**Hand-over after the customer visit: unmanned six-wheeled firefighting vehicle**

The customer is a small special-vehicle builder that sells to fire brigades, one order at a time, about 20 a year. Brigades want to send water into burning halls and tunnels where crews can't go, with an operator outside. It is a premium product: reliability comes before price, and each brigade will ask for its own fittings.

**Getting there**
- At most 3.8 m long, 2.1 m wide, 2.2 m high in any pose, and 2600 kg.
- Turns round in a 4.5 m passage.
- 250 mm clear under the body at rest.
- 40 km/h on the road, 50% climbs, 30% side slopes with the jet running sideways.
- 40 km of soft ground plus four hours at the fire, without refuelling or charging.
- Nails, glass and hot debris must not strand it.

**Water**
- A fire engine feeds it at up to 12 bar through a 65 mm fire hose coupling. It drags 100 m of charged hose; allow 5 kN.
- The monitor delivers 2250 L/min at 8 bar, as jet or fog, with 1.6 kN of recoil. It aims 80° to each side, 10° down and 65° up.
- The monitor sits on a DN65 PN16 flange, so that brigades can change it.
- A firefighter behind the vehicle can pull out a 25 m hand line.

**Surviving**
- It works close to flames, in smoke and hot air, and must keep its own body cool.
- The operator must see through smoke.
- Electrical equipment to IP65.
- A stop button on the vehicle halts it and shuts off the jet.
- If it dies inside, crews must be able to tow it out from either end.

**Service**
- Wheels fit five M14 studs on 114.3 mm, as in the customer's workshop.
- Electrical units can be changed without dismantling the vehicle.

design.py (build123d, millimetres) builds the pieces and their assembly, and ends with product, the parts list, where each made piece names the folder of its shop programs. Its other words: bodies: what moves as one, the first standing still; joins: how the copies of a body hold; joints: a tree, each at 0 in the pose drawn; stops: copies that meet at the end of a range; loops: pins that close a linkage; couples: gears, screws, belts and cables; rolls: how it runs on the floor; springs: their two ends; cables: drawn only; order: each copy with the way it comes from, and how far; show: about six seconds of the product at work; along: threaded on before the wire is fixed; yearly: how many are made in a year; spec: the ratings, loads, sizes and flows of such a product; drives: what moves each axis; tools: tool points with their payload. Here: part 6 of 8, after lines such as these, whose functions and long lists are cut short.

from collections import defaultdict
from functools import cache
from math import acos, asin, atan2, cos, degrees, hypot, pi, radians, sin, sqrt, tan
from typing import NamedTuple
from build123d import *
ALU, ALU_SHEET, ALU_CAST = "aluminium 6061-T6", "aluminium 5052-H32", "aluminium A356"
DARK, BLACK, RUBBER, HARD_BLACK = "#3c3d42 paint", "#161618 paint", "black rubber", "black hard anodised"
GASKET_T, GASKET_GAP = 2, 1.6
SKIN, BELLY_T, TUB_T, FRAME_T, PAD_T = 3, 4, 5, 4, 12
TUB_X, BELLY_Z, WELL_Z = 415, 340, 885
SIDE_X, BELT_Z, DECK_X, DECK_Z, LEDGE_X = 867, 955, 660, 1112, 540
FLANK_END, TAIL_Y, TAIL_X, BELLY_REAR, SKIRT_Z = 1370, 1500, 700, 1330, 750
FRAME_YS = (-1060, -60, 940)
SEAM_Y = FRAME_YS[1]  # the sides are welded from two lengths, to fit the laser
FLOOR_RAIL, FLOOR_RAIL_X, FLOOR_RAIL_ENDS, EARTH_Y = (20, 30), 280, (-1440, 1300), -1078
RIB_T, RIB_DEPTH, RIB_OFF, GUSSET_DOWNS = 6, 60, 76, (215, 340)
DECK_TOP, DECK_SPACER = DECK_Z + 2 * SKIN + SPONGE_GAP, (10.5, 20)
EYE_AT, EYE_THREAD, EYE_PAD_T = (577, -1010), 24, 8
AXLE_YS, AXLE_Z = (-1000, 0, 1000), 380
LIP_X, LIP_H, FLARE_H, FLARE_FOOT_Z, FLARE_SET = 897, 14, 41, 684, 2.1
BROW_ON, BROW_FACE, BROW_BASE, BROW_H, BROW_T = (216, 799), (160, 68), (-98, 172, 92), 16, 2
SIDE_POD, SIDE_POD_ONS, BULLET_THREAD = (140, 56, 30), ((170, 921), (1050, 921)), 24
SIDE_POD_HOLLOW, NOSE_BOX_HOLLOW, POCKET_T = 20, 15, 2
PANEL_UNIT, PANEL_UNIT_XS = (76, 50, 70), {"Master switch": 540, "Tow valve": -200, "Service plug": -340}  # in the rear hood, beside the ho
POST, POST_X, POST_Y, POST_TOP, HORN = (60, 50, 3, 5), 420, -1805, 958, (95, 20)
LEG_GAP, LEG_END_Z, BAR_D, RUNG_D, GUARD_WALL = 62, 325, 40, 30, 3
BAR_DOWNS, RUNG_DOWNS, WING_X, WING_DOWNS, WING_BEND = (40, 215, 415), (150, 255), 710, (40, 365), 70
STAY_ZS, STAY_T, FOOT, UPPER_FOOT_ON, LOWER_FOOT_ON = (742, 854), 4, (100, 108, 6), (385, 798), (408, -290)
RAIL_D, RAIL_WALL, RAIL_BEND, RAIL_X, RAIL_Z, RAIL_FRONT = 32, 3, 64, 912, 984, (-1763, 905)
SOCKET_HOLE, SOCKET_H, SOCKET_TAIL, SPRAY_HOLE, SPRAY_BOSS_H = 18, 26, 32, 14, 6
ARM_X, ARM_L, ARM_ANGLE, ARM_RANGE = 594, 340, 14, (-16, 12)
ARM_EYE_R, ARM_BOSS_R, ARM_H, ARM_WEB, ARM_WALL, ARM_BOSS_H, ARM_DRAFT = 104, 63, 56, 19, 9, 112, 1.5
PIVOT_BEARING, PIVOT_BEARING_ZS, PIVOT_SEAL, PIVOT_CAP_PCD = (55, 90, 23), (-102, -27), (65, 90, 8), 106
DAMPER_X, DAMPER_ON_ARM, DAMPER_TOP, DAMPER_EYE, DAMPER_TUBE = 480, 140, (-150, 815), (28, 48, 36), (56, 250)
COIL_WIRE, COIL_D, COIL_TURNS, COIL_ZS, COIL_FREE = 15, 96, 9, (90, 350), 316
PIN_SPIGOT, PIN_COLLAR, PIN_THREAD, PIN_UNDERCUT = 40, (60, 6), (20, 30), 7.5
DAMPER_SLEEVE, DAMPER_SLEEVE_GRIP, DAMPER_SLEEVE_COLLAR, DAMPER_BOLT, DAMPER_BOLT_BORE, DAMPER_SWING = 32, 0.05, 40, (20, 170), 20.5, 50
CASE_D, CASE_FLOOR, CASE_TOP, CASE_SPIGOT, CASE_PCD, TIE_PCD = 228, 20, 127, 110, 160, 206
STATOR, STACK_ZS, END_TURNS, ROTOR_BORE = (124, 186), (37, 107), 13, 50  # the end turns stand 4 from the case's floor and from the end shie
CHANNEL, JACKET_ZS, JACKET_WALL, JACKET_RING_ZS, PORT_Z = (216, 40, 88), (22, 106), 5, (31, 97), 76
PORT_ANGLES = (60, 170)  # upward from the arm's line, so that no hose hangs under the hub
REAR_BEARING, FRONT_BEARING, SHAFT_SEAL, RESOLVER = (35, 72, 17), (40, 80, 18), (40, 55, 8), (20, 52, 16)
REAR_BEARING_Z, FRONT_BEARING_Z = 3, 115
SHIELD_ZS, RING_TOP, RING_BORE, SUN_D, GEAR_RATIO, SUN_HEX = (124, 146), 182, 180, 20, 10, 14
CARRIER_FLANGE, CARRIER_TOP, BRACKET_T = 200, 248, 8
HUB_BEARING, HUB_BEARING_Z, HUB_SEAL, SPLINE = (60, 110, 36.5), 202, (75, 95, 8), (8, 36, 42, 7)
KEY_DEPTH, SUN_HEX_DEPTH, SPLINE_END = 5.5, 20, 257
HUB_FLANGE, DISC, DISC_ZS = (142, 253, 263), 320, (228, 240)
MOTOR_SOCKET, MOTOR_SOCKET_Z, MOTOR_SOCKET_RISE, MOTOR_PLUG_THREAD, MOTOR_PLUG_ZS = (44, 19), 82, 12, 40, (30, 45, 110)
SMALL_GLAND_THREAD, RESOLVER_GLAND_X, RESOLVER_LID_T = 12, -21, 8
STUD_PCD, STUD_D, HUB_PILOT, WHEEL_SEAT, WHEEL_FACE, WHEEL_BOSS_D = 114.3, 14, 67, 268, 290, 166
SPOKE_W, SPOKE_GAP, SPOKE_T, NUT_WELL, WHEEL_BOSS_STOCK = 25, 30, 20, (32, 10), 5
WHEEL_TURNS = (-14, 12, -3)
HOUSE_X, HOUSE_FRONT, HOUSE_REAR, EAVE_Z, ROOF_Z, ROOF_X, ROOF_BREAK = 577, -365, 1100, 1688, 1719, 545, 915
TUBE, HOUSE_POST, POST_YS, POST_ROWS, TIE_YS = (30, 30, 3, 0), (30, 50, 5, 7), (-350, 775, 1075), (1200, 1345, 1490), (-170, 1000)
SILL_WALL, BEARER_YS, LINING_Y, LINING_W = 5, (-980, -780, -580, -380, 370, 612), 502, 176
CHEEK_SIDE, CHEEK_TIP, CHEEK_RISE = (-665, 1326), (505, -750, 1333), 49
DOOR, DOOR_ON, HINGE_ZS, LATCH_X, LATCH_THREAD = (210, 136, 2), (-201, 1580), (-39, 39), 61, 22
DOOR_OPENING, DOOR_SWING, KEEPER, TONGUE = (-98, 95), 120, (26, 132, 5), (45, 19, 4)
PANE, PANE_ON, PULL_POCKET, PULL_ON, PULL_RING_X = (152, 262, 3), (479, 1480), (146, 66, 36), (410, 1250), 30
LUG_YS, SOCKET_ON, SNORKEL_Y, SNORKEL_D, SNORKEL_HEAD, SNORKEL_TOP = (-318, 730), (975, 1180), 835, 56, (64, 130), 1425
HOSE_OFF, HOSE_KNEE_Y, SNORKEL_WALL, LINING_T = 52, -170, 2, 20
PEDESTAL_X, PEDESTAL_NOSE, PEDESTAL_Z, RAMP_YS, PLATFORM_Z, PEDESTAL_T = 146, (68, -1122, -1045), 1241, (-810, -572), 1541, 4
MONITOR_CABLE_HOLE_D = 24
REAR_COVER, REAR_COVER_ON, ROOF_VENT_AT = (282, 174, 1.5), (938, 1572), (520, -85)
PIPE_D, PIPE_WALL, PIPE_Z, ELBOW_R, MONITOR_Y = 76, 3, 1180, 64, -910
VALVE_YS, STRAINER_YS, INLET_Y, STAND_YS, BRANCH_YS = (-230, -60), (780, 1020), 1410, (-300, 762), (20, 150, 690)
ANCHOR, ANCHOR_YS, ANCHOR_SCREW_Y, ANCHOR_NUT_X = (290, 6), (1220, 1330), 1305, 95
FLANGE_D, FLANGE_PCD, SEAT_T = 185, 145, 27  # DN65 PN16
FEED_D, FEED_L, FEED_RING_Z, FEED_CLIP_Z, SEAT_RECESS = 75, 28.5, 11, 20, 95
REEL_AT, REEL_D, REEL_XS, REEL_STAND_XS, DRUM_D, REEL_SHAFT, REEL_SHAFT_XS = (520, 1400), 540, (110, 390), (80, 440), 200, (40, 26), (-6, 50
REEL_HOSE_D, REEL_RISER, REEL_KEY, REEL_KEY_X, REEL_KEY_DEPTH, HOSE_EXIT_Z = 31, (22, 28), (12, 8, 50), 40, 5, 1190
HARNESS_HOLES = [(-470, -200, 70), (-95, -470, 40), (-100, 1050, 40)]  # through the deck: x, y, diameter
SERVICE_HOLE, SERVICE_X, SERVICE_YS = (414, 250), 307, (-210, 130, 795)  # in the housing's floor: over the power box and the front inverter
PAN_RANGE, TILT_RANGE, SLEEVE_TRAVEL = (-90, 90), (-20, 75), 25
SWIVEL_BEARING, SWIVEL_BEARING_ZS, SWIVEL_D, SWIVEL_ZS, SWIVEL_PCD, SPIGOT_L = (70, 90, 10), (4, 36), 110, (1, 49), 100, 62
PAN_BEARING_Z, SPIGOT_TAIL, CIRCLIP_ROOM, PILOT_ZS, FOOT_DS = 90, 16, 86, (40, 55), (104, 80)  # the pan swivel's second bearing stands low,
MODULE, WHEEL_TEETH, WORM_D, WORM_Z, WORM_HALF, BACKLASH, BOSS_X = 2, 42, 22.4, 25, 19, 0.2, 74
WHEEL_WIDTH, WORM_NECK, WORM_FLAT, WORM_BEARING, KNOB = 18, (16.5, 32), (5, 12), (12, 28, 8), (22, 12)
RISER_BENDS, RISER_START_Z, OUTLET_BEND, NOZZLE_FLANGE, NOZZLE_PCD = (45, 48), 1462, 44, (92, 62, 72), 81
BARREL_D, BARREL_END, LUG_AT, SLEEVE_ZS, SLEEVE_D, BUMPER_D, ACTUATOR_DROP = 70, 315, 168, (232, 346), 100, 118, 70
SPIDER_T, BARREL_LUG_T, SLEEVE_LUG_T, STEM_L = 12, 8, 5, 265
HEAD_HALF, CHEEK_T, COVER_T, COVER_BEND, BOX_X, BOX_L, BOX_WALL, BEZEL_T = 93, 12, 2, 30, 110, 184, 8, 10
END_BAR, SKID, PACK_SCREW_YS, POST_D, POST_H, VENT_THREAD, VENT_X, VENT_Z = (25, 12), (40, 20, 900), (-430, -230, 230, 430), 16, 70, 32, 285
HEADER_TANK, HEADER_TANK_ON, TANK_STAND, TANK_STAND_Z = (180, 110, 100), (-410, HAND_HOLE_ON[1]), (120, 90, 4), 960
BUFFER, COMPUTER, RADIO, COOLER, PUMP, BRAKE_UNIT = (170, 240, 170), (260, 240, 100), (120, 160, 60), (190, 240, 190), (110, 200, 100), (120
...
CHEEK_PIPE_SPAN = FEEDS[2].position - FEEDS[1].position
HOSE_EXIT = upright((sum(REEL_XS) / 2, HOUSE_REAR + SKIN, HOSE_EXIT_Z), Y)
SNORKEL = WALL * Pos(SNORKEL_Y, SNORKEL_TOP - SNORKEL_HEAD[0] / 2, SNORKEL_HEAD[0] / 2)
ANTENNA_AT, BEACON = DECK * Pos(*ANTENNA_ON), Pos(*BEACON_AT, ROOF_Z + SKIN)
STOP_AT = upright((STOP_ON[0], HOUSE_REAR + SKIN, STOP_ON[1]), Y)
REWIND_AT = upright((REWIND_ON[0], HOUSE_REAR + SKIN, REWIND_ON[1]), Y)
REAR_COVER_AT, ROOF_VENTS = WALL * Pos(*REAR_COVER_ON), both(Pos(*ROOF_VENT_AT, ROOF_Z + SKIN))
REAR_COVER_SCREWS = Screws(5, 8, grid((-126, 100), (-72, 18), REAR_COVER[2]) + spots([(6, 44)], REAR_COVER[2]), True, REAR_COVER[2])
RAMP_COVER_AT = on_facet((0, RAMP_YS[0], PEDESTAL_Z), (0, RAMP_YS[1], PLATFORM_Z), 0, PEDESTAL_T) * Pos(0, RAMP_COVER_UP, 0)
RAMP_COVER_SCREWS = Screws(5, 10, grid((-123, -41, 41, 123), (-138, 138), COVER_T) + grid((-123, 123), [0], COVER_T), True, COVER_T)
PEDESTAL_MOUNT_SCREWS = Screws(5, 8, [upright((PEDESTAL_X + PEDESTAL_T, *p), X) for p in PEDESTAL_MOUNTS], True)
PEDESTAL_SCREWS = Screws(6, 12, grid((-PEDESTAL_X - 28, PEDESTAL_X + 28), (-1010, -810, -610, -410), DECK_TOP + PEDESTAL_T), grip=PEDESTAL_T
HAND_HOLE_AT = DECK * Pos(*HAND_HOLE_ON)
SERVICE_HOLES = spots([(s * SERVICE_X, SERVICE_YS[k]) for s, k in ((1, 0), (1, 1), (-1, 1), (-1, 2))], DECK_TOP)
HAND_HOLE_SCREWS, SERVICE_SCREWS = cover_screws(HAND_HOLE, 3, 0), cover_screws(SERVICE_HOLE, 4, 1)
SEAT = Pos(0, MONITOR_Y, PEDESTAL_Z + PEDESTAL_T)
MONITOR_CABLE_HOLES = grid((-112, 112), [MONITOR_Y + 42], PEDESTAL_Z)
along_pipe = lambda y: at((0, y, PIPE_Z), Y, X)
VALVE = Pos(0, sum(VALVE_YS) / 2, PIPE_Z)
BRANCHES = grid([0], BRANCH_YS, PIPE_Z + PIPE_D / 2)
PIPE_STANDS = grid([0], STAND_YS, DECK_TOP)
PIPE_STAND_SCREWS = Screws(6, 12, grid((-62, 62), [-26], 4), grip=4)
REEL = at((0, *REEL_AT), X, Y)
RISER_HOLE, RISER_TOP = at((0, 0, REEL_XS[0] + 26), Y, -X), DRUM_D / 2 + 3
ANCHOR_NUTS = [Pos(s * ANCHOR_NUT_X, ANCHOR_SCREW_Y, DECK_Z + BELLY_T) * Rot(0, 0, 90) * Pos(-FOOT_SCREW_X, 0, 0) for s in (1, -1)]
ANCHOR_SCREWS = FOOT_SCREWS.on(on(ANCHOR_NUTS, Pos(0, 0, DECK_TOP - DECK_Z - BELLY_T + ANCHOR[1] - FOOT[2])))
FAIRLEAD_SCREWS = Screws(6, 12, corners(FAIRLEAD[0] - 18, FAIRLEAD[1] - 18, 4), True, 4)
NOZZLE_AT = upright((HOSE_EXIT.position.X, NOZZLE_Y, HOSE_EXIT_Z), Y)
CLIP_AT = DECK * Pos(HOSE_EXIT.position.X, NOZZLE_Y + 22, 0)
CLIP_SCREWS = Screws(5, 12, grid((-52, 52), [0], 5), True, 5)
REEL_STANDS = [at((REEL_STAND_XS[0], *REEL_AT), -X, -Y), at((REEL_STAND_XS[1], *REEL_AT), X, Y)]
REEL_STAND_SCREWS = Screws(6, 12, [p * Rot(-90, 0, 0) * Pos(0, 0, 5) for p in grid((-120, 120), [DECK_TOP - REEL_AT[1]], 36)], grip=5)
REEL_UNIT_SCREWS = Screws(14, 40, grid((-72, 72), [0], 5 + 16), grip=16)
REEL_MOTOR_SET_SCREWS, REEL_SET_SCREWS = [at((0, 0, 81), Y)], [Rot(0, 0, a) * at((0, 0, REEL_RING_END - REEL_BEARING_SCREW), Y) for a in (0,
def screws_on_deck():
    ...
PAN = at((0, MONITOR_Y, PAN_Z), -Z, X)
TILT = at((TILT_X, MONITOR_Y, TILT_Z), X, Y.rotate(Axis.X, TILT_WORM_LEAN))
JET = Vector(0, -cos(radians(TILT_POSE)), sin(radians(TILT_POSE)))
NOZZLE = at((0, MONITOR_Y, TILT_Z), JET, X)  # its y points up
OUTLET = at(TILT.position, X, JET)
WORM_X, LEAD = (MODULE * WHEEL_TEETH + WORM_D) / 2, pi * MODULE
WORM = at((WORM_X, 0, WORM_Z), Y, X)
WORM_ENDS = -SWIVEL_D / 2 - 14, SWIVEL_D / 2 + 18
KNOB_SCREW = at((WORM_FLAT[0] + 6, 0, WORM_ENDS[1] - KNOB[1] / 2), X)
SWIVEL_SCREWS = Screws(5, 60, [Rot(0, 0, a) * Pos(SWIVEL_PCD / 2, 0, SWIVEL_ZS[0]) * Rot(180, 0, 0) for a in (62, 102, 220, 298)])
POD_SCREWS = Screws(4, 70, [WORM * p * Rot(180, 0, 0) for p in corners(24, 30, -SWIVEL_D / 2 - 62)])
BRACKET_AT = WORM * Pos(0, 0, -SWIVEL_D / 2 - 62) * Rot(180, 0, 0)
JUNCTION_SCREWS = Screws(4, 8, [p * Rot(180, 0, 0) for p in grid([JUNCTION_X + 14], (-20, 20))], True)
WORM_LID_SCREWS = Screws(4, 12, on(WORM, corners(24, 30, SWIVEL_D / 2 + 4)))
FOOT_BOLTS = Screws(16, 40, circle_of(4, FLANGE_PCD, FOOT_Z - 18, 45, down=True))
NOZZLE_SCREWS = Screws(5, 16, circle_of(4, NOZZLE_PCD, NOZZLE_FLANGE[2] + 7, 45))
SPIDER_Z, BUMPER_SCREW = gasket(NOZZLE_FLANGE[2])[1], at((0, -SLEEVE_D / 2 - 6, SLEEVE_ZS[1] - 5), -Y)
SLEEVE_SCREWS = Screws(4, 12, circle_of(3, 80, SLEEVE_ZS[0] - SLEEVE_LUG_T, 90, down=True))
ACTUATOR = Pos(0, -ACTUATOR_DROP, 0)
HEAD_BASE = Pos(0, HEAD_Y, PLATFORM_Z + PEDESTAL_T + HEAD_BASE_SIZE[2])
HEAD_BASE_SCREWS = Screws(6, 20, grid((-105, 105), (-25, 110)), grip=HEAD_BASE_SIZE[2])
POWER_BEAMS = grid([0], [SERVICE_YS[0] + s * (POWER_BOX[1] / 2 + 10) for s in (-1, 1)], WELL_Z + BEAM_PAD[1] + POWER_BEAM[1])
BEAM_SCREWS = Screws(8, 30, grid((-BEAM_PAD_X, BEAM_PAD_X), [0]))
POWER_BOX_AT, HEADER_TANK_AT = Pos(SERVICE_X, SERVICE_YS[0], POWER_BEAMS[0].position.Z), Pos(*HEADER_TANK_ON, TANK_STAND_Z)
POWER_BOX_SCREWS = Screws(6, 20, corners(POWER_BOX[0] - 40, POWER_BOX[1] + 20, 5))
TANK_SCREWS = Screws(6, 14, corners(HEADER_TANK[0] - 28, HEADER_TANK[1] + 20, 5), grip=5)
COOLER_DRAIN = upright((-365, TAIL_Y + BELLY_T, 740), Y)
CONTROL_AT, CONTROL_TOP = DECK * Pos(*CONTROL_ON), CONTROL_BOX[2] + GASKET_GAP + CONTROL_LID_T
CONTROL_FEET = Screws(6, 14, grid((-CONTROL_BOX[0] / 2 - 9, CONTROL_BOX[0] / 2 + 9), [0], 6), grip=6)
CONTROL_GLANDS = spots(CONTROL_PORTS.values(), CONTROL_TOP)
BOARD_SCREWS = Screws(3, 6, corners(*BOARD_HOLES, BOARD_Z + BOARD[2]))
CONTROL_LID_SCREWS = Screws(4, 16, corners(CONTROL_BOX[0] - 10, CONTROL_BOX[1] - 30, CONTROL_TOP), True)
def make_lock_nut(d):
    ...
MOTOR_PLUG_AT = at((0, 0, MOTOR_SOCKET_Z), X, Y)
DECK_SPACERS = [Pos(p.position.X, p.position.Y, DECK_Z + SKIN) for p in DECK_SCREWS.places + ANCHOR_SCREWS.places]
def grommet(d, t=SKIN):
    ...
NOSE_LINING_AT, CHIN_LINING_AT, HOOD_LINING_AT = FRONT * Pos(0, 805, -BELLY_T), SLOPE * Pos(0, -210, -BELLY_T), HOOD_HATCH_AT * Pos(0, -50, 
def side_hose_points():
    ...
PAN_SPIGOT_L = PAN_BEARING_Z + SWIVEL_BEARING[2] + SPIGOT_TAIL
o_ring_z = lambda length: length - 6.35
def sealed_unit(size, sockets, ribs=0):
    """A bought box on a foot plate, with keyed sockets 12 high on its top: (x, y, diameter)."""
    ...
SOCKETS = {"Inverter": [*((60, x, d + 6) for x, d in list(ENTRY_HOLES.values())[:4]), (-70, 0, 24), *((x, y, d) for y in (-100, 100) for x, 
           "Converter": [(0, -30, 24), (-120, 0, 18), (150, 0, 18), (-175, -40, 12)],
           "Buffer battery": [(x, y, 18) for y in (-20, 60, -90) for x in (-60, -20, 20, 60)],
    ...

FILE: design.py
@bought("Tow valve", "two-circuit key valve with a position switch 24 V 2 A, IP67, which lets the brakes off for towing", "zinc steel", "steel C45", 900)
def make_tow_valve():
    """It has no handle that could snag: a loose 8 mm square key turns it. Open, its switch keeps the contactors out."""
    with BuildPart() as part:
        block(*PANEL_UNIT[:2], -PANEL_UNIT[2], 0, 4)
        block(112, 86, 0, 5, 6)
        turn(5, [(48, 36, 10)], lead_in=0)
        rod(20, -2, 10, mode=CUT)
        block(8, 8, -2, 8)
        clearance(PANEL_SCREWS)
    return part.part


@bought("Radio", "video and command radio 24 V 25 W", "#4a5240 paint", ALU, 1500)
def make_radio():
    return sealed_unit(RADIO, SOCKETS["Radio"], 3)


@made("Control box", ALU, "black anodised")
def make_control_box():
    with BuildPart() as part:
        block(*CONTROL_BOX[:2], 0, CONTROL_BOX[2], 8)
        block(CONTROL_BOX[0] + 36, CONTROL_BOX[1], 0, 6, 8)
        block(CONTROL_BOX[0] - 20, CONTROL_BOX[1] - 20, BOARD_Z, CONTROL_BOX[2], 8, mode=CUT)
        block(BOARD_HOLES[0] - 12, CONTROL_BOX[1] - 20, CONTROL_FLOOR, BOARD_Z, 8, mode=CUT)
        clearance(CONTROL_FEET)
        tapped_blind(BOARD_SCREWS, CONTROL_LID_SCREWS)
    return part.part


@made("Control board", "FR4", "green")
def make_control_board():
    with BuildPart() as part:
        block(*BOARD[:2], 0, BOARD[2], BOARD_RADIUS)
        rod(3.2, 0, BOARD[2], corners(*BOARD_HOLES), CUT)
    return part.part


@made("Control seal", "rubber EPDM", RUBBER)
def make_control_seal():
    with BuildPart() as part:
        block(*CONTROL_BOX[:2], *gasket(CONTROL_BOX[2]), 8)
        block(CONTROL_BOX[0] - 20, CONTROL_BOX[1] - 20, *gasket(CONTROL_BOX[2]), 8, mode=CUT)
        clearance(CONTROL_LID_SCREWS)
    return part.part


@made("Control lid", ALU_SHEET, "black anodised")
def make_control_lid():
    with BuildPart() as part:
        block(*CONTROL_BOX[:2], CONTROL_TOP - CONTROL_LID_T, CONTROL_TOP, 8)
        rod(SMALL_GLAND_THREAD, -CONTROL_LID_T, 0, CONTROL_GLANDS, CUT)
        clearance(CONTROL_LID_SCREWS)
    return part.part


@bought("Pedestal grommet", "rubber grommet for a 24 hole in 4 plate", RUBBER, "rubber EPDM")
def make_pedestal_grommet():
    return grommet(MONITOR_CABLE_HOLE_D, PEDESTAL_T)


@bought("Lock nut M20", "ISO7040 M20", "zinc steel")
def make_damper_nut():
    """Of class 10, like the damper's bolt."""
    return make_lock_nut(DAMPER_BOLT[0])


# ---------------------------------------------------------------- how it goes together


def weld_hull():
    belly = put("Belly")
    nose = put_sheet("Nose", BELLY_T, NOSE_SCREWS, toward=-Y, weld=[belly])
    for foot in GUARD_FEET:
        put("Nut plate", foot, -way(foot), 30, weld=nose)
    tail = put("Tail", toward=Y, weld=belly)
    put("Wall socket", COOLER_DRAIN, travel=40, weld=tail)
    rails = [put("Floor rail", Pos(s * FLOOR_RAIL_X, 0, BELLY_Z + FLOOR_RAIL[1] / 2), travel=700, weld=(belly, nose, tail)) for s in (1, -1)]
    sides, wells = {}, {}
    for s in (1, -1):
        place = HERE if s > 0 else Pos(-2 * TUB_X - TUB_T, 0, 0)
        front = put("Front tub side", place, travel=700, weld=(belly, nose))
        sides[s] = front, put("Rear tub side", place, travel=700, weld=(belly, tail, front))
        for y in AXLE_YS:
            backing = put("Suspension pad", at((TUB_X - PAD_T if s > 0 else -TUB_X, *pivot_of(y)), X, Y), X * -s, 50, weld=sides[s][y > 0])
            put("Damper pin", at((s * (TUB_X + TUB_T), *damper_top_of(y)), X * s), travel=30, weld=(backing, sides[s][y > 0]))
        for down in GUSSET_DOWNS:
            put("Tow gusset", SLOPE * Pos(0, -down, -BELLY_T) * Rot(0, 0, 90 - 90 * s), X * -s - SLOPE_OUT, 10, weld=(nose, front))
            put("Tow gusset", TAIL_SLOPE * Pos(0, -down, -BELLY_T) * Rot(0, 0, 90 + 90 * s), X * -s - TAIL_OUT, 60, weld=(tail, sides[s][1]))
    for s, hand in ((1, "Left"), (-1, "Right")):
        front = put(f"{hand} front well", toward=X * s, travel=500, weld=(sides[s][0], nose))
        wells[s] = front, put("Rear well", HERE if s > 0 else flipped(Plane.XY.offset(WELL_Z - SKIN / 2)), Z, weld=(sides[s][1], tail, front))
        for k, y in enumerate(pivot_of(axle)[0] + off for axle in AXLE_YS for off in (-RIB_OFF, RIB_OFF)):
            put("Pivot rib" if k else "Short pivot rib", at((s * (TUB_X + TUB_T), y, 0), Z, X * s), X * s, weld=[sides[s][y > 0], wells[s][y > 0]][:k + 1])
    for place in BEAM_SCREWS.on(POWER_BEAMS).places:
        put("Beam pad", Pos(place.position.X, place.position.Y, WELL_Z), weld=wells[1 if place.position.X > 0 else -1][0])
    put_sheet("Tank stand", TANK_STAND[2], [TANK_SCREWS.on(HEADER_TANK_AT)], HEADER_TANK_AT, weld=[wells[-1][1]])
    frames = [put("Cross frame", Pos(0, y, 0), travel=800, weld=(belly, *(pair[s][y > 0] for pair in (sides, wells) for s in (1, -1)))) for y in FRAME_YS]
    upper = []
    for s, hand in ((1, "Left"), (-1, "Right")):
        turned = lambda place, depth: HERE if s > 0 else flipped(Plane(place).offset(-depth / 2))
        out = lambda v: v if s > 0 else opposite(v)
        along_flank = [row.on_side(s) for row in (DECK_SCREWS.where(lambda p: p.X > LEDGE_X), BRACKET_SCREWS.on(SIDE_BRACKETS), HATCH_SCREWS.on(HATCH_AT), SIDE_POD_SCREWS.on(SIDE_PODS), MOUNT_SCREWS)]
        begin_group()
        front = put(f"{hand} front flank")
        clinch(front, SKIN, *(row.where(lambda p: p.Y < SEAM_Y) for row in along_flank))
        eye = Pos(s * EYE_AT[0], EYE_AT[1], DECK_Z)
        eye_pad = put("Eye pad", eye, -Z, 30, weld=front)
        put("Eye boss", eye, -Z, 30, weld=eye_pad)
        end_group(f"{hand} front flank", None, 0, path=[X * s * 8, X * s * 8 + Z * 400])
        join(front, "weld", wells[s][0], *frames[:2])
        join(eye_pad, "weld", frames[0])
        rear = put_sheet(f"{hand} rear flank", SKIN, [row.where(lambda p: p.Y > SEAM_Y) for row in along_flank], travel=400, weld=(front, wells[s][1], frames[2]))
        begin_group()
        corner = put("Corner panel", turned(CORNER, SKIN))
        clinch(corner, SKIN, SPEAKER_SCREWS.on(SPEAKER_AT).on_side(s))
        put_sheet("Lamp pocket", POCKET_T, [LIGHT_BAR_SCREWS.on(LIGHT_BARS[s < 0])], both(POCKET_AT, turn_over=True)[s < 0], -out(CORNER_OUT), 30, [corner])
        put("Lamp tail", CORNER if s > 0 else flipped(Plane(CORNER).offset(-1.5 * SKIN)) * CORNER, -out(CORNER_OUT), 30, weld=corner)
        put_sheet("Brow", BROW_T, [STEREO_SCREWS.on(STEREO_CAMERAS[1]).on_side(s)], both(BROW_AT, turn_over=True)[s < 0], out(CORNER_OUT), 30, [corner])
        end_group(f"{hand} corner", out(CORNER_OUT), 200)
        join(corner, "weld", nose, front, wells[s][0])
        rear_corner = put("Rear corner", turned(at((SIDE_X, FLANK_END, 0), REAR_CORNER_OUT), -SKIN), out(REAR_CORNER_OUT), weld=(tail, rear))
        lip_x = LIP_X if s > 0 else -LIP_X - SKIN
        flare = put(f"{hand} front flare", toward=X * s, weld=(front, corner))
        put("Front arch lip", Pos(lip_x, AXLE_YS[0], 0), X * s, weld=flare)
        for y, host in zip(AXLE_YS[1:], (front, rear)):
            flare = put(f"{hand} flare", Pos(0, y, 0), X * s, weld=host)
            put("Arch lip", Pos(lip_x, y, 0), X * s, weld=flare)
        put("Tow lug", both(TOW_LUG_AT)[s < 0], SLOPE_OUT, weld=nose)
        put("Tow lug", both(TAIL_LUG_AT)[s < 0], TAIL_OUT, weld=tail)
        upper.append(((front, corner), (rear, rear_corner)))
    across_deck = DECK_SCREWS.where(lambda p: abs(p.X) < LEDGE_X)
    front_hood = put_sheet("Hood", SKIN, [across_deck.where(lambda p: p.Y < 0)], weld=(nose, *upper[0][0], *upper[1][0]))
    put("Hatch coaming", COAMING_TOP, travel=20, weld=front_hood)
    begin_group()
    clinch(rear_hood := put("Rear hood"), SKIN, across_deck.where(lambda p: p.Y > 0), PANEL_SCREWS.on(list(PANEL_UNITS.values())))
    for place in ANCHOR_NUTS:
        put("Nut plate", place, -Z, 30, weld=rear_hood)
    end_group("rear hood", Z, 100)
    join(rear_hood, "weld", tail, *upper[0][1], *upper[1][1])


weld_hull()


def fit_body():
    for place in LIGHT_BARS:
        put("Light bar", place, travel=80)
    screw(LIGHT_BAR_SCREWS.on(LIGHT_BARS), travel=80)
    put_all("Driving camera", STEREO_CAMERAS, 60)
    put_all("Camera frame", STEREO_CAMERAS, 30)
    screw(STEREO_SCREWS.on(STEREO_CAMERAS))
    for name in ("Loudspeaker", "Speaker grille", "Speaker ring"):
        put_all(name, both(SPEAKER_AT), 50)
    screw(SPEAKER_SCREWS.on(both(SPEAKER_AT)))
    put_all("Hatch frame", both(HATCH_AT), 50)
    for place, hand in zip(both(HATCH_AT), ("left", "right")):
        begin_group()
        cover = put("Hatch cover", place)
        put("Hatch panel", place, travel=20, weld=cover)
        end_group(f"{hand} hatch cover", way(place), 50)
    screw(HATCH_SCREWS.on(both(HATCH_AT)))
    put_all("Side pod", both(*SIDE_PODS), 50)
    screw(SIDE_POD_SCREWS.on(both(*SIDE_PODS)))
    put_all("Bullet camera", [NOSE_BULLET, *on(both(*SIDE_PODS), Pos(0, 0, SIDE_POD[2]))], 50)
    panel_nut(BULLET_THREAD, NOSE_BULLET, BELLY_T, 45)
    put_all("Head lamp", HEAD_LAMPS, 60)
    screw(HEAD_LAMP_SCREWS.on(HEAD_LAMPS))
    put("Nose box gasket", NOSE_BOX_AT, travel=20)
    put("Nose box", NOSE_BOX_AT * ON_SPONGE)
    screw(NOSE_BOX_SCREWS.on(NOSE_BOX_AT))
    put("Chin gasket", CHIN_COVER_AT, travel=20)
    put("Chin cover", CHIN_COVER_AT * ON_SPONGE)
    screw(CHIN_SCREWS.on(CHIN_COVER_AT))
    put("Nose plate", NOSE_PLATE_AT)
    screw(NOSE_PLATE_SCREWS.on(NOSE_PLATE_AT))
    screw(MOUNT_SCREWS._replace(places=both(*MOUNT_SCREWS.places)))
    for place in both(*VENT_OUTLETS):
        put("Vent outlet", place, travel=40)
        panel_nut(VENT_THREAD, place, TUB_T, 30)
    for name, place, sheet in (("Nose lining", NOSE_LINING_AT, "Nose-1"), ("Chin lining", CHIN_LINING_AT, "Nose-1"), ("Hood lining", HOOD_LINING_AT, "Hood-1")):
        put(name, place, -way(place), 25, glue=sheet)


def fit_spray_rails():
    brackets = both(*SIDE_BRACKETS, FRONT_BRACKET)
    put_all("Rail bracket", brackets, 50)
    screw(BRACKET_SCREWS.on(brackets))
    ends = [at(RAIL_POINTS[a], Vector(RAIL_POINTS[a]) - Vector(RAIL_POINTS[b])) for a, b in ((0, 1), (-1, -2))]
    for side, hand in enumerate(("Left", "Right")):
        begin_group()
        rail = put(f"{hand} spray rail")
        for end in ends:
            put("Rail plug", both(end)[side], travel=20, weld=rail)
        put("Pipe socket", both(RAIL_FEED * Pos(0, 0, RAIL_D / 2))[side], travel=20, weld=rail)
        bosses = [both(p * Pos(0, 0, RAIL_D / 2))[side] for p in SPRAY_NOZZLES]
        join(rail, "weld", *put_all("Spray boss", bosses, 10))
        put_all("Spray nozzle", on(bosses, Pos(0, 0, SPRAY_BOSS_H)), 20)
        end_group(f"{hand} spray rail", Z, 200)
    put_all("Rail U-bolt", on(brackets, U_BOLT_AT), 60)
    for place in on(brackets, U_BOLT_AT):
        nuts(6, [place * p * Rot(180, 0, 0) for p in grid([0], (-19, 19), -RAIL_D / 2 - SKIN)], 12, locking=True)

def fit_guard():
    begin_group()
    legs, half = [], POST_X - POST[0] / 2
    horn_way = Vector(0, cos(radians(HORN[1])), sin(radians(HORN[1])))
    bars = []
    for s in (1, -1):
        toe = at(KNUCKLE + X * (s * POST_X) - LEG_UP * LEG_LENGTH, LEG_UP, X)
        leg = put("Guard leg", toe, X * s, weld=bars)
        put("Guard cap", toe * Rot(180, 0, 0), travel=20, weld=leg)
        post = put("Guard post", Pos(KNUCKLE + X * (s * POST_X)), weld=leg)
        horn_at = at((s * POST_X, POST_Y, POST_TOP), horn_way, X)
        horn = put("Guard horn", horn_at, weld=post)
        put("Guard cap", horn_at * Pos(0, 0, HORN[0]), travel=20, weld=horn)
        over = HERE if s > 0 else Rot(0, 180, 0)
        rungs = [put("Guard rung", LEGS * over * at((POST_X + POST[0] / 2, -down, 0), X, -Z), X * s, weld=leg) for down in RUNG_DOWNS]
        put("Guard wing", LEGS * over, X * s, 300, weld=(leg, *rungs))
        stays = [put("Guard stay", Pos(0, 0, z) * over, Y, weld=post) for z in STAY_ZS]
        upper, lower = GUARD_FEET[:2] if s > 0 else GUARD_FEET[2:]
        put("Guard foot", upper, Y, weld=stays)
        spacer = put("Guard spacer", lower * Pos(POST_X - LOWER_FOOT_ON[0], 0, FOOT[2]), -SLOPE_OUT, weld=leg)
        put("Guard foot", lower, -SLOPE_OUT, weld=spacer)
        bars = bars or [put("Guard bar", LEGS * at((-half, -down, 0), X), -X, weld=leg) for down in BAR_DOWNS]
    put("Skid plate", LEGS * Pos(0, -sum(BAR_DOWNS[1:]) / 2, BAR_D / 2), weld=bars[1:])
    end_group("front guard", -Y, 400)
    screw(FOOT_SCREWS.on(GUARD_FEET), singly=True)
    for end, pin, toward in (("", TOW_LUG_AT.position, -Y), (" rear", TAIL_LUG_AT.position, Y)):
        for name, place in ((f"left{end} shackle", Pos(pin)), (f"right{end} shackle", Pos(opposite(pin)) * Rot(0, 0, 180))):
            put("Shackle", place, toward, 100, name)
            put("Shackle pin", place, way(place, X), 90, name)
            joint(name, "hull", name, place, axis=X, slack=True)


def bearing(inner, outer, place, toward, travel, bodies, shaft=None, seat=None, fit="press"):
    rings = put_unit(inner, outer, place, toward, travel, bodies)
    for ring, host in zip(rings, (shaft, seat)):
        if host:
            join(ring, fit, host)
    return rings


def fit_drive(corner, side, hub, wheel_at):
    """Builds one hub drive on the bench, from the case outward."""
    arm, wheel, rotor, out = f"{corner} arm", f"{corner} wheel", f"{corner} rotor", way(hub)
    level = lambda z: hub * Pos(0, 0, z)
    case = put("Motor case", hub, body=arm)
    for z in JACKET_RING_ZS:
        put("Jacket O-ring", level(z), travel=110, body=arm)
    put("Water jacket", jacket_at := hub * Rot(0, 0, -side * PORT_ANGLES[side > 0]), travel=110, body=arm)
    put_all("Coolant elbow", on(jacket_at, JACKET_PORTS), 10, arm)
    stator = put("Stator", hub, travel=110, body=arm, press=case)  # shrunk in, with retaining compound against the motor's heat
    put("Wave spring", hub, travel=130, body=arm)
    begin_group()
    shaft = put("Rotor shaft", hub, body=rotor)
    put("Rotor key", hub * Pos(ROTOR_BORE / 2 - KEY_DEPTH, 0, sum(STACK_ZS) / 2), way(hub, X), 20, rotor, press=shaft)
    magnets = put("Rotor", hub, travel=120, body=rotor, press=shaft)
    bearing("Rear bearing inner", "Rear bearing outer", level(REAR_BEARING_Z), -out, 40, (rotor, arm), shaft)
    bearing("Front bearing inner", "Front bearing outer", level(FRONT_BEARING_Z), out, 40, (rotor, arm), shaft)
    end_group(f"{corner} rotor", out, 160)
    put("Resolver rotor", level(-18), -out, 30, rotor, glue=shaft)
    put("Resolver stator", level(-CASE_FLOOR), -out, 30, arm, glue=case)
    put("Resolver gasket", hub, -out, 30, arm)
    put("Resolver lid", hub, -out, 30, arm)
    screw(LID_SCREWS.on(hub), arm)
    put("Small gland", hub * RESOLVER_GLAND, travel=15, body=arm)
    shield = put("End shield", hub, travel=40, body=arm)
    put("Shaft seal", level(SHIELD_ZS[1] - SHAFT_SEAL[2]), travel=20, body=arm, press=shield)
    put("Ring gear", hub, travel=20, body=arm)
    sun = put("Sun gear", hub, travel=60, body=rotor)
    carrier = put("Planet carrier", wheel_at, travel=50, body=wheel)
    begin_group()
    nose = put("Hub carrier", hub, body=arm)
    rings = bearing("Hub bearing inner", "Hub bearing outer", level(HUB_BEARING_Z), -out, 70, (wheel, arm), seat=nose)
    put("Hub circlip", level(HUB_BEARING_Z - 4), -out, 30, arm, snap=nose)
    put("Hub seal", level(CARRIER_TOP - HUB_SEAL[2]), travel=20, body=arm, press=nose)
    end_group(f"{corner} hub carrier", out, 100)
    put("Caliper bracket", hub, travel=80, body=arm)
    screw(TIE_SCREWS.on(hub), arm)
    begin_group()
    flange = put("Hub", wheel_at, body=wheel)
    for place in circle_of(5, STUD_PCD, HUB_FLANGE[1]):
        put("Wheel stud", wheel_at * place, -out, 100, wheel, press=flange)
    end_group(f"{corner} hub", out, 90)
    join(rings[0], "press", flange)
    put("Hub nut", wheel_at, travel=40, body=wheel)
    put("Brake disc", wheel_at, travel=80, body=wheel)
    put("Brake caliper", hub, way(hub, X), 70, arm)
    screw(CALIPER_SCREWS.on(hub), arm)
    joint(wheel, arm, wheel, at(hub.position, X))
    joint(rotor, arm, rotor, at(hub.position, X))
    COUPLES.append({"follows": rotor, "drive": wheel, "ratio": GEAR_RATIO, "between": [sun, carrier], "unit": True})
    DRIVES.append({"joint": wheel, "by": [stator, magnets], "rated": 720, "peak": 1230, "speed": 2100, "brake": True})


def motor_socket_at(hub):
    """Its head is turned to the rear, a little upward."""
    return at((hub * GLAND).position, -way(hub), Y.rotate(Axis.X, MOTOR_SOCKET_RISE))


def fit_corner(corner, side, axle, wheel_turn):
    arm, out = f"{corner} arm", X * side
    hub = at((side * ARM_X, axle, AXLE_Z), out, (0, -cos(radians(ARM_ANGLE)), sin(radians(ARM_ANGLE))))
    wheel_at = at(hub.position, out, -Z) * Rot(0, 0, wheel_turn)
    pivot, top, foot = hub * PIVOT, Vector(side * DAMPER_X, *damper_top_of(axle)), Vector(side * DAMPER_X, *damper_foot_of(axle))
    strut, stub_at = at(top, foot - top, X), at(pivot.position, out, Y)
    put("Cable entry", entry := entry_of(axle, side), travel=30)
    screw(ENTRY_SCREWS.on(entry))

    put("Pivot stub", stub_at, travel=600)
    screw(STUB_SCREWS.on(stub_at))

    begin_group()
    fit_drive(corner, side, hub, wheel_at)
    begin_group()
    casting = put("Trailing arm", hub, body=arm)
    put("Damper sleeve", boss := at(point(hub, DAMPER_ON_ARM, 0, 0), -out), travel=80, body=arm, press=casting)
    for place in (pivot * Pos(0, 0, PIVOT_BEARING_ZS[0]), pivot * Pos(0, 0, PIVOT_BEARING_ZS[1] + PIVOT_BEARING[2]) * Rot(180, 0, 0)):
        bearing("Pivot bearing cone", "Pivot bearing cup", place, -way(place), 40, ("hull", arm), seat=casting)
    put("Pivot seal", pivot * Pos(0, 0, -ARM_BOSS_H), -out, 20, arm, press=casting)
    end_group(f"{corner} casting", -out, 60)
    screw(CASE_SCREWS.on(hub), arm)
    put("Motor socket", socket := motor_socket_at(hub), travel=70, body=arm)
    put("Motor plug", socket * MOTOR_PLUG_AT, travel=30, body=arm)
    end_group(f"{corner} arm", out, 200)
    begin_group()
    tube, piston = put_unit("Damper body", "Damper rod", strut, None, 0, (f"{corner} damper", f"{corner} damper rod"))
    coil = put("Coil spring", strut * Pos(0, 0, COIL_ZS[0]), -way(strut), 380, f"{corner} damper")
    put("Spring seat", strut * Pos(0, 0, COIL_ZS[0]), -way(strut), 130, f"{corner} damper")
    put("Seat lock ring", strut * Pos(0, 0, COIL_ZS[0] - 22), -way(strut), 110, f"{corner} damper")
    put("Damper bush", boss * Pos(0, 0, LOWER_EYE_Z - EYE_ROOM / 2), travel=50, body=arm)
    end_group(f"{corner} damper", out, 200, turn={"at": top, "axis": X, "angle": DAMPER_SWING})
    put("Washer M20", washer := at(top + out * (EYE_ROOM / 2), out), travel=35)
    nuts(PIN_THREAD[0], [washer * Pos(0, 0, 3)], 30, locking=True)
    put("Washer M20", washer := at(foot - out * (EYE_ROOM / 2), -out), -Z, 60, arm)
    put(f"Lock nut M{DAMPER_BOLT[0]}", washer * Pos(0, 0, 3), -Z, 60, arm)  # held in a spanner from below, while the bolt is screwed into it
    begin_group()
    put("Washer M20", washer := at(boss.position, out), body=arm)
    screw(Screws(*DAMPER_BOLT, [washer * Pos(0, 0, 3)]), arm)
    end_group(f"{corner} damper bolt", None, 0, path=[out * (DAMPER_BOLT[1] + 1), Y * -100, out * 250])
    put("Pivot nut", pivot * Pos(0, 0, PIVOT_BEARING_ZS[1] + PIVOT_BEARING[2]), travel=30)
    put("Pivot cap", pivot, travel=30, body=arm)
    screw(CAP_SCREWS.on(pivot), arm)

    wheel = f"{corner} wheel"
    begin_group()
    rim = put("Wheel", wheel_at, body=wheel)
    web = put("Tyre web", wheel_at, travel=240, body=wheel, glue=rim)
    tread = web
    for name in ("Shear band", "Shear layer", "Outer band", "Tread"):
        tread = put(name, wheel_at, travel=240, body=wheel, glue=tread)
    end_group(wheel, out, 300)
    put_all("Wheel nut", on(wheel_at, circle_of(5, STUD_PCD, WHEEL_SEAT + NUT_WELL[1])), 30, wheel)

    JOINTS.insert(0, {"name": arm, "type": "hinge", "on": "hull", "moves": arm, "at": pivot.position, "axis": X, "range": ARM_RANGE})
    joint(f"{corner} damper", "hull", f"{corner} damper", strut, axis=X)
    joint(f"{corner} damper rod", f"{corner} damper", f"{corner} damper rod", strut, "slide", range=(-BUMP, DROOP))
    LOOPS.append({"between": [f"{corner} damper rod", arm], "at": foot, "axis": X})
    STOPS.extend({"joint": arm, "at": end, "between": [piston, tube]} for end in ARM_RANGE)
    SPRINGS.append({"copy": coil, "from": [f"{corner} damper", point(strut, 0, 0, COIL_ZS[0])], "to": [f"{corner} damper rod", point(strut, 0, 0, COIL_ZS[1])]})
    ROLLING.append([wheel, tread])
    HUBS[corner] = hub


ROLLING, HUBS = [], {}
for hand, side in (("left", 1), ("right", -1)):
    for which, axle, wheel_turn in zip(("front", "middle", "rear"), AXLE_YS, WHEEL_TURNS):
        fit_corner(f"{hand} {which}", side, axle, wheel_turn)


def fit_cover(gasket_name, cover_name, place, screws, lining=None):
    put(gasket_name, place, travel=20)
    if lining:
        begin_group()
        cover = put(cover_name, place * ON_SPONGE)
        put(lining, place * ON_SPONGE, -way(place), 30, glue=cover)
        end_group(f"{cover} with its lining", way(place), 40)
    else:
        put(cover_name, place * ON_SPONGE, travel=20)
    screw(screws.on(place))


def fit_deck():
    put("Deck gasket", travel=20)
    put_all("Washer M10", DECK_SPACERS, 10)
    begin_group()
    deck = put("Deck")
    clinch(deck, SKIN, *screws_on_deck())
    for y in BEARER_YS:
        put("Deck bearer", at((5 - LEDGE_X, y, DECK_TOP - SKIN - TUBE[1] / 2), X), -Z, 40, weld=deck)
    for name, x, y in (("Front deck lining", 0, SERVICE_YS[1]), ("Deck lining", 0, LINING_Y), ("Cover lining", SERVICE_X, SERVICE_YS[2])):
        put(name, DECK * Pos(x, y, -SKIN), -Z, 40, glue=deck)
    for x, y, d in HARNESS_HOLES:
        put("Large grommet" if d > 50 else "Small grommet", DECK * Pos(x, y, 0), travel=15, snap=deck)
    put("Antenna", ANTENNA_AT, travel=20)
    panel_nut(16, ANTENNA_AT, SKIN, 15)
    end_group("deck", Z, 100)
    screw(DECK_SCREWS)
    put_all("Lifting eye", EYES, 60)
    put("Power box", POWER_BOX_AT, travel=240)  # through its service opening
    screw(POWER_BOX_SCREWS.on(POWER_BOX_AT), travel=220)
    for place in SERVICE_HOLES:
        fit_cover("Service gasket", "Service cover", place, SERVICE_SCREWS, "Cover lining")
    fit_cover("Deck cover gasket", "Deck cover", HAND_HOLE_AT, HAND_HOLE_SCREWS)
    fit_cover("Hood gasket", "Hood hatch", COAMING_TOP, HOOD_HATCH_SCREWS, "Hatch lining")


def fit_reel():
    begin_group()
    shaft = put("Reel shaft", REEL, body="reel")
    put("Rail plug", REEL * Pos(0, 0, REEL_SHAFT_XS[0]) * Rot(180, 0, 0), travel=20, body="reel", weld=shaft)
    drum = put("Reel drum", REEL, travel=500, body="reel")
    put("Reel riser", REEL * RISER_HOLE, travel=100, body="reel", weld=(shaft, drum))
    for x, side in ((REEL_XS[0] - SKIN, -1), (REEL_XS[1], 1)):
        put("Reel flange", REEL * Pos(0, 0, x), X * side, 160, "reel", weld=(shaft, drum))
    put("Reel elbow", REEL * RISER_HOLE * Pos(0, 0, RISER_TOP), travel=20, body="reel")
    put("Reel key", REEL * Pos(REEL_SHAFT[0] / 2 - REEL_KEY_DEPTH, 0, REEL_KEY_X), Y, 15, "reel", press=shaft)
    units = []
    for stand, names, set_screws in zip(REEL_STANDS, (("Reel motor", "Reel motor output"), ("Reel bearing housing", "Reel bearing ring")), (REEL_MOTOR_SET_SCREWS, REEL_SET_SCREWS)):
        begin_group()
        put("Reel stand", stand)
        units.append(put_unit(*names, stand, way(stand), 120, ("hull", "reel")))
        screw(REEL_UNIT_SCREWS.on(stand))
        nuts(14, REEL_UNIT_SCREWS.on(stand).behind(5), 24, locking=True)
        end_group(f"stand with the {names[0].lower()}", way(stand), 150)
        put_all("Set screw M8", on(stand, on(set_screws, Pos(0, 0, REEL_SHAFT[0] / 2 + 10))), 12, "reel")
    end_group("hose reel", Z, 200)
    screw(REEL_STAND_SCREWS.on(REEL_STANDS))
    joint("reel", "hull", "reel", REEL)
    DRIVES.append({"joint": "reel", "by": units[0], "rated": 80, "peak": 120, "speed": 180})


def fit_water_line():
    begin_group()
    manifold = put("Manifold", along_pipe(VALVE_YS[1]))
    for place in BRANCHES:
        put("Pipe socket", place, travel=20, weld=manifold)
    strainer = put("Strainer", along_pipe(STRAINER_YS[0]) * Rot(0, 0, 90), weld=manifold)
    inlet = put("Inlet pipe", along_pipe(STRAINER_YS[1]), weld=strainer)
    put("Inlet coupling", along_pipe(INLET_Y), weld=inlet)
    webs = [put("Anchor web", Pos(x, 0, 0), X * s, 40, weld=inlet) for s, x in ((1, PIPE_D / 2), (-1, -PIPE_D / 2 - ANCHOR[1]))]
    put("Inlet anchor", toward=-Z, weld=webs)
    valve = put_unit("Valve body", "Valve ball", VALVE, -Y, 100, ("hull", "valve"))
    join(valve[0], "weld", manifold)
    feed = put("Feed pipe", along_pipe(MONITOR_Y + ELBOW_R), -Y, weld=valve[0])
    elbow = put("Feed elbow", Pos(0, MONITOR_Y, PIPE_Z), -Y, weld=feed)
    put("Feed stub", Pos(0, MONITOR_Y, PIPE_Z + ELBOW_R), weld=elbow)
    for place, host in zip(PIPE_STANDS, (feed, manifold)):
        put("Pipe stand", place, -Z, weld=host)
    put("Feed O-ring", Pos(0, MONITOR_Y, PIPE_Z + ELBOW_R + FEED_RING_Z), travel=25)
    for name, place in zip(("Spray valve", "Hose end", "Hose end"), BRANCHES):
        put(name, place * Pos(0, 0, SOCKET_H), travel=20)
    end_group("water line", None, 0, path=[Z * 14, Z * 14 - X * 120, Z * 700 - X * 120])
    screw(PIPE_STAND_SCREWS.on(PIPE_STANDS))
    screw(ANCHOR_SCREWS)
    joint("valve", "hull", "valve", VALVE, range=(0, 90))
    DRIVES.append({"joint": "valve", "by": valve, "rated": 60, "peak": 80, "speed": 15})


def fit_door(door, latch, place, keeper):
    hinges, latch_at, out = on(place * DOOR_AT.inverse(), HINGES), place * LATCH, way(place)
    begin_group()
    clinch(put("Door", place, body=door), DOOR[2], HINGE_SCREWS[1].on(hinges), body=door)
    leaves = [put_unit("Hinge leaf", "Hinge strap", hinge, out, 20, ("hull", door)) for hinge in hinges]
    screw(HINGE_SCREWS[1].on(hinges), door)
    unit = put_unit("Latch body", "Latch wing", latch_at, out, 30, (door, latch))
    panel_nut(LATCH_THREAD, latch_at, DOOR[2], 20, door)
    tongue = put("Latch tongue", latch_at, -out, 15, latch)
    screw(TONGUE_SCREW.on(latch_at), latch)
    end_group(door, None, 0, path=[Y * -12, Y * -12 + out * 40])
    screw(HINGE_SCREWS[0].on(hinges))
    joint(door, "hull", door, hinges[0] * HINGE_PIN, range=(0, DOOR_SWING), after={latch: 90}, holds_by=[tongue, keeper])
    joint(latch, door, latch, latch_at, range=(0, 90), holds_by=unit)
    STOPS.extend([{"joint": door, "at": DOOR_SWING, "between": leaves[0]}, *({"joint": latch, "at": end, "between": unit} for end in (0, 90))])


def fit_housing():
    begin_group()
    sides = {}
    for s in (1, -1):
        sill = put("Housing sill", channel_at(s * TUBE_X, SILL_FRONT, SILL_Z), X * s)
        posts = [put("Housing post", at((s * TUBE_X, y, DECK_TOP + TUBE[1]), Z, X * s), X * s, weld=sill) for y in POST_YS]
        rail = put("Housing rail", channel_at(s * TUBE_X, RAIL_FRONT_Y, RAIL_TOP_Z), X * s, weld=posts + (ties if s < 0 else []))
        if s > 0:
            ties = [put("Housing tie", at((TUBE[0] - HOUSE_X, y, RAIL_TOP_Z), X), Z, weld=rail) for y in TIE_YS]
        sides[s] = sill, posts, rail
    front = put("Front wall", toward=-Y, weld=[sides[s][1][0] for s in sides])
    rear = put_sheet("Rear wall", SKIN, [FAIRLEAD_SCREWS.on(HOSE_EXIT), STEREO_SCREWS.on(TAIL_CAMERA)], toward=Y, weld=[sides[s][1][2] for s in sides])
    roof = put("Roof", weld=(front, rear, *(sides[s][2] for s in sides)))
    put("Roof recess", toward=-Z, weld=(front, roof))
    for s, hand in ((1, "Left"), (-1, "Right")):
        liner = put("Cheek liner", HERE if s > 0 else Pos(SKIN - 2 * CHEEK_TIP[0], 0, 0), -Y, weld=front)
        begin_group()
        cheek = put(f"{hand} cheek")
        sockets = [put("Pipe socket", both(place)[s < 0], travel=20, weld=cheek) for place in FEEDS[1:]]
        put("Cheek pipe", both(at(FEEDS[1].position + CHEEK_PIPE_SPAN / 2 - X * 4, X, CHEEK_PIPE_SPAN))[s < 0], X * -s, 30, weld=sockets)
        end_group(f"{hand} cheek", X * s, 100)
        join(cheek, "weld", liner, sides[s][1][0])
        put(f"{hand} lamp box", toward=-Y, weld=liner)
    put("Roof lining", toward=-Z, travel=650, glue=roof)
    for place in both(*AMBER_LAMPS):
        step([copy_of("Amber lamp", place)], None, 0, path=[way(place) * -8, way(place) * -8 - Z * 260])
    screw(AMBER_SCREWS.on(both(*AMBER_LAMPS)), travel=40, singly=True)
    for name, place, d, travel in (("Beacon", BEACON, 16, 15), *(("Roof vent", p, 16, 15) for p in ROOF_VENTS), ("Stop button", STOP_AT, 22, 45), ("Rewind button", REWIND_AT, 22, 45)):
        put(name, place, travel=travel)
        panel_nut(d, place, SKIN, travel)
    for name in ("Driving camera", "Camera frame"):
        put(name, TAIL_CAMERA, travel=60)
    screw(STEREO_SCREWS.on(TAIL_CAMERA))
    put("Fairlead", HOSE_EXIT, travel=20)
    screw(FAIRLEAD_SCREWS.on(HOSE_EXIT))
    end_group("housing", Z, 700)
    screw(SILL_SCREWS, travel=40, singly=True)
    put_unit("Swivel joint body", "Swivel joint stem", REEL * Pos(0, 0, REEL_SHAFT_XS[1]), X, 30, ("hull", "reel"))
    clip = put("Nozzle clip", CLIP_AT, travel=20)
    screw(CLIP_SCREWS.on(CLIP_AT))
    put("Hose nozzle", NOZZLE_AT, Z, 80, snap=clip)  # only stowed: a hand pulls it out, and its hose follows

    for s, hand in ((1, "left"), (-1, "right")):
        here = lambda *places, **how: both(*places, **how)[len(places) * (s < 0):][:len(places)]
        over_screws = [(s * 6, 0, 0), (s * 6, 0, 5), (s * 100, 0, 5)]
        sheet = HERE if s > 0 else Pos(-2 * HOUSE_X - SKIN, 0, 0)
        begin_group()
        panel = put("Side panel", sheet)
        clinch(panel, SKIN, HINGE_SCREWS[0].on(HINGES).on_side(s), PANE_SCREWS.on(PANE_AT).on_side(s))
        put("Pull pocket", *here(PULL_AT * Pos(0, 0, -SKIN), turn_over=True), X * -s, weld=panel)
        put("Wall socket", *here(FEEDS[0]), travel=40, weld=panel)
        put("Pull ring", ring_at := here(PULL_AT * Pos(PULL_RING_X, 0, -SKIN - PULL_POCKET[2]))[0], travel=60)
        panel_nut(10, ring_at, SKIN, 12)
        keeper = put("Door keeper", door_at := here(DOOR_AT, turn_over=True)[0], X * -s, 20)
        screw(KEEPER_SCREWS.on(door_at))
        put("Side lining", HERE if s > 0 else Pos(LINING_T - 2 * HOUSE_X, 0, 0), X * -s, glue=panel)
        end_group(f"{hand} side panel", None, 0, path=over_screws)
        begin_group()
        panel = put("Rear panel", sheet)
        clinch(panel, SKIN, SOCKET_SCREWS.on(SOCKET_AT).on_side(s), REAR_COVER_SCREWS.on(REAR_COVER_AT).on_side(s))
        head_at, = here(SNORKEL)
        head = put("Snorkel head", head_at, weld=panel)
        for end in (1, -1):
            put("Snorkel cap", head_at * at((end * SNORKEL_HEAD[1] / 2, 0, 0), X * end, Y), travel=20, weld=head)
        put("Snorkel pipe", head_at * at((0, -SNORKEL_HEAD[0] / 2, 0), -Y), X * s, weld=head)
        end_group(f"{hand} rear panel", None, 0, path=over_screws)
        for row in POST_SCREWS + EDGE_SCREWS:
            screw(row._replace(places=here(*row.places)))
        put_all("Housing lug", here(*LUGS), 20)
        screw(LUG_SCREWS.on(here(*LUGS)))
        fit_door(f"{hand} door", f"{hand} latch", door_at, keeper)
        for name, z in (("Window gasket", 0), ("Window pane", 0), ("Window gasket", GASKET_GAP + PANE[2]), ("Window frame", 0)):
            put(name, *here(PANE_AT * Pos(0, 0, z)), travel=20)
        screw(PANE_SCREWS.on(here(PANE_AT)))
        put("Service socket", *here(SOCKET_AT), travel=40)
        screw(SOCKET_SCREWS.on(here(SOCKET_AT)))
        put("Rear cover", REAR_COVER_AT if s > 0 else Pos(-2 * (HOUSE_X + SKIN) - REAR_COVER[2], 0, 0) * REAR_COVER_AT, X * s, 20)
        screw(REAR_COVER_SCREWS.on(REAR_COVER_AT).on_side(s))

        start, knee, _ = side_hose_points()
        mouths = [place.position + X * SOCKET_H for place in FEEDS]
        elbow_at = lambda k, heading: here(at(mouths[k], X, heading), turn_over=True)[0]
        begin_group()
        hose = put("Side hose", Pos(s * (HOUSE_X + SKIN + HOSE_OFF), 0, 0))
        put("Long hose elbow", elbow_at(1, knee - start), (start - knee).normalized(), 40, crimp=hose)
        put("Short hose elbow", elbow_at(0, -Y), Y, 40, crimp=hose)
        end_group(f"{hand} side hose", X * s, 60)
        put("Rail hose elbow", low := elbow_at(2, Y + Z * 0.08), travel=30)
        put("Hose end", high := here(RAIL_FEED * Pos(0, 0, RAIL_D / 2 + SOCKET_H))[0], travel=20)
        cable(26, "stainless steel", point(low, 120, 0, HOSE_OFF - 26), point(low, 215, 0, HOSE_OFF - 26), (s * 705, -170, 1200), point(high, 0, 0, 200), point(high, 0, 0, 56), radius=80)

def fit_pedestal():
    begin_group()
    top = put("Pedestal top")
    clinch(top, PEDESTAL_T, HEAD_BASE_SCREWS.on(HEAD_BASE), RAMP_COVER_SCREWS.on(RAMP_COVER_AT))
    put("Monitor seat", SEAT, weld=top)
    sides = [put_sheet(f"{hand} pedestal side", PEDESTAL_T, [PEDESTAL_MOUNT_SCREWS.on_side(s)], toward=X * s, weld=[top]) for s, hand in ((1, "Left"), (-1, "Right"))]
    put("Pedestal nose", toward=-Y, weld=(top, *sides))
    screw(PEDESTAL_MOUNT_SCREWS._replace(places=both(*PEDESTAL_MOUNT_SCREWS.places)))
    put("Ramp cover", RAMP_COVER_AT, travel=20)
    screw(RAMP_COVER_SCREWS.on(RAMP_COVER_AT))
    for hole in MONITOR_CABLE_HOLES:
        put("Pedestal grommet", hole * Pos(0, 0, PEDESTAL_T), travel=15, snap=top)
    end_group("pedestal", Z, 700)
    screw(PEDESTAL_SCREWS)
    put("Feed circlip", Pos(0, MONITOR_Y, PIPE_Z + ELBOW_R + FEED_CLIP_Z), travel=20, snap="Feed stub-1")


def fit_swivel(name, place, fixed, moving, shaft, length, limits):
    """Slides a swivel's housing over its spigot, and builds bearings, wheel, worm and motor into it."""
    level, out, worm_at, worm_body = lambda z: place * Pos(0, 0, z), way(place), place * WORM, f"{name} worm"
    housing = put("Swivel housing", place, travel=length + 10, body=fixed)
    bearing("Swivel bearing inner", "Swivel bearing outer", level(SWIVEL_BEARING_ZS[0]), out, length, (moving, fixed), shaft, housing)
    key_at = place * Rot(0, 0, 180) * Pos(SWIVEL_BEARING[0] / 2 - 2, 0, WORM_Z)
    step([key := copy_of("Swivel key", key_at, moving)], None, 0, path=[way(key_at, X) * 3, way(key_at, X) * 3 + out * length])
    join(key, "press", shaft)
    wheel = put("Worm wheel", place, travel=length, body=moving)
    if name == "pan":
        put("Pan spacer", level(SWIVEL_BEARING_ZS[1]), travel=length, body=moving)
        put("Pilot ring", level(PILOT_ZS[0]), travel=length, press=housing)
    bearing("Swivel bearing inner", "Swivel bearing outer", level(length - SPIGOT_TAIL - SWIVEL_BEARING[2]), out, 40, (moving, fixed), shaft, housing if name == "tilt" else None)
    put("Swivel circlip", level(length - SPIGOT_TAIL), travel=30, body=moving, snap=shaft)
    put("Swivel O-ring", level(o_ring_z(length)), travel=15, body=moving)
    step([worm := copy_of("Worm", worm_at, worm_body)], way(worm_at), 140, lead=LEAD, at=worm_at.position)
    for z, s in ((-SWIVEL_D / 2, -1), (SWIVEL_D / 2 - WORM_BEARING[2], 1)):
        bearing("Worm bearing inner", "Worm bearing outer", worm_at * Pos(0, 0, z), way(worm_at) * s, 40, (worm_body, fixed), worm, housing)
    motor = [copy_of("Aim motor", place, fixed), copy_of("Aim motor output", worm_at, worm_body)]
    step(motor, -way(worm_at), 30)
    if name == "tilt":
        begin_group()
        put("Box bracket", place * BRACKET_AT, body=fixed)
        put("Junction box", place * BRACKET_AT, travel=20, body=fixed)
        screw(JUNCTION_SCREWS.on(place * BRACKET_AT), fixed)
        end_group("junction box", -way(worm_at), 20)
    screw(POD_SCREWS.on(Pos(-way(worm_at) * COVER_T * (name == "tilt")) * place), fixed)
    put("Worm lid", place, way(worm_at), 30, fixed)
    screw(WORM_LID_SCREWS.on(place), fixed)
    put("Hand knob", worm_at * Pos(0, 0, WORM_ENDS[1]) * Rot(0, 0, -90), travel=20, body=worm_body)
    put("Set screw M4", worm_at * KNOB_SCREW, travel=10, body=worm_body)
    axis = Z if name == "pan" else -X
    JOINTS.append({"name": name, "type": "hinge", "on": fixed, "moves": moving, "at": place.position, "axis": axis, "range": limits})
    joint(worm_body, fixed, worm_body, worm_at)
    COUPLES.append({"follows": worm_body, "drive": name, "ratio": WHEEL_TEETH, "between": [worm, wheel]})
    DRIVES.append({"joint": name, "by": motor, "rated": 50, "peak": 55, "speed": 24, "brake": True})


def fit_nozzle():
    level = lambda z: NOZZLE * Pos(0, 0, z)
    begin_group()
    barrel = put("Nozzle barrel", NOZZLE, body="barrel")
    put("Barrel lug", level(LUG_AT), travel=160, body="barrel", weld=barrel)
    begin_group()
    put("Baffle stem", level(BARREL_END + 14), body="barrel")
    nuts(10, [level(BARREL_END - 6) * Rot(180, 0, 0)], STEM_L, "barrel")
    for name, z, turned in (("Nut M10", SPIDER_Z + SPIDER_T, 0), ("Spider", SPIDER_Z, 0), ("Nut M10", SPIDER_Z, 180)):
        put(name, level(z) * Rot(turned, 0, 0), -JET, 40, "barrel", glue=[barrel] * (name == "Spider"))
    end_group("baffle stem", -JET, STEM_L + 10)
    put("Swivel O-ring", level(BARREL_END - 14.35), travel=40, body="barrel")
    begin_group()
    sleeve = put("Nozzle sleeve", NOZZLE, body="sleeve")
    put("Sleeve lug", level(SLEEVE_ZS[0] - SLEEVE_LUG_T), -JET, 20, "sleeve")
    screw(SLEEVE_SCREWS.on(NOZZLE), "sleeve")
    drive = put_unit("Nozzle actuator", "Nozzle actuator rod", NOZZLE * ACTUATOR, JET, 140, ("sleeve", "barrel"))
    panel_nut(16, level(SLEEVE_ZS[0]) * ACTUATOR, SLEEVE_LUG_T, 65, "sleeve")
    put("Nozzle bumper", NOZZLE, travel=30, body="sleeve", press=sleeve)
    put("Set screw M4", NOZZLE * BUMPER_SCREW, travel=12, body="sleeve")
    end_group("nozzle sleeve", JET, 160)
    put("Baffle", NOZZLE, travel=80, body="barrel")
    put("Nozzle gasket", level(gasket(NOZZLE_FLANGE[2])[0]), -JET, 20, "barrel")
    end_group("nozzle", JET, 40)
    screw(NOZZLE_SCREWS.on(NOZZLE), "barrel", singly=True)
    joint("sleeve", "barrel", "sleeve", NOZZLE, "slide", range=(-SLEEVE_TRAVEL, 0))
    STOPS.append({"joint": "sleeve", "at": -SLEEVE_TRAVEL, "between": drive})
    DRIVES.append({"joint": "sleeve", "by": drive[::-1], "rated": 400, "peak": 500, "speed": 8, "brake": True})


def fit_monitor():
    put("Foot gasket", SEAT * Pos(0, 0, SEAT_T), travel=20)
    begin_group()
    riser = put("Riser", Pos(0, MONITOR_Y, 0), body="turret")
    fit_swivel("pan", PAN, "hull", "turret", riser, PAN_SPIGOT_L, PAN_RANGE)
    put("Monitor foot", PAN, travel=90)
    screw(SWIVEL_SCREWS.on(PAN))
    begin_group()
    elbow = put("Outlet elbow", OUTLET, body="barrel")
    fit_swivel("tilt", TILT, "turret", "barrel", elbow, SPIGOT_L, TILT_RANGE)
    end_group("tilt swivel", -X, 60)
    screw(SWIVEL_SCREWS.on(TILT), "turret", singly=True)
    fit_nozzle()
    end_group("monitor", Z, 100)
    screw(FOOT_BOLTS.on(PAN), singly=True)
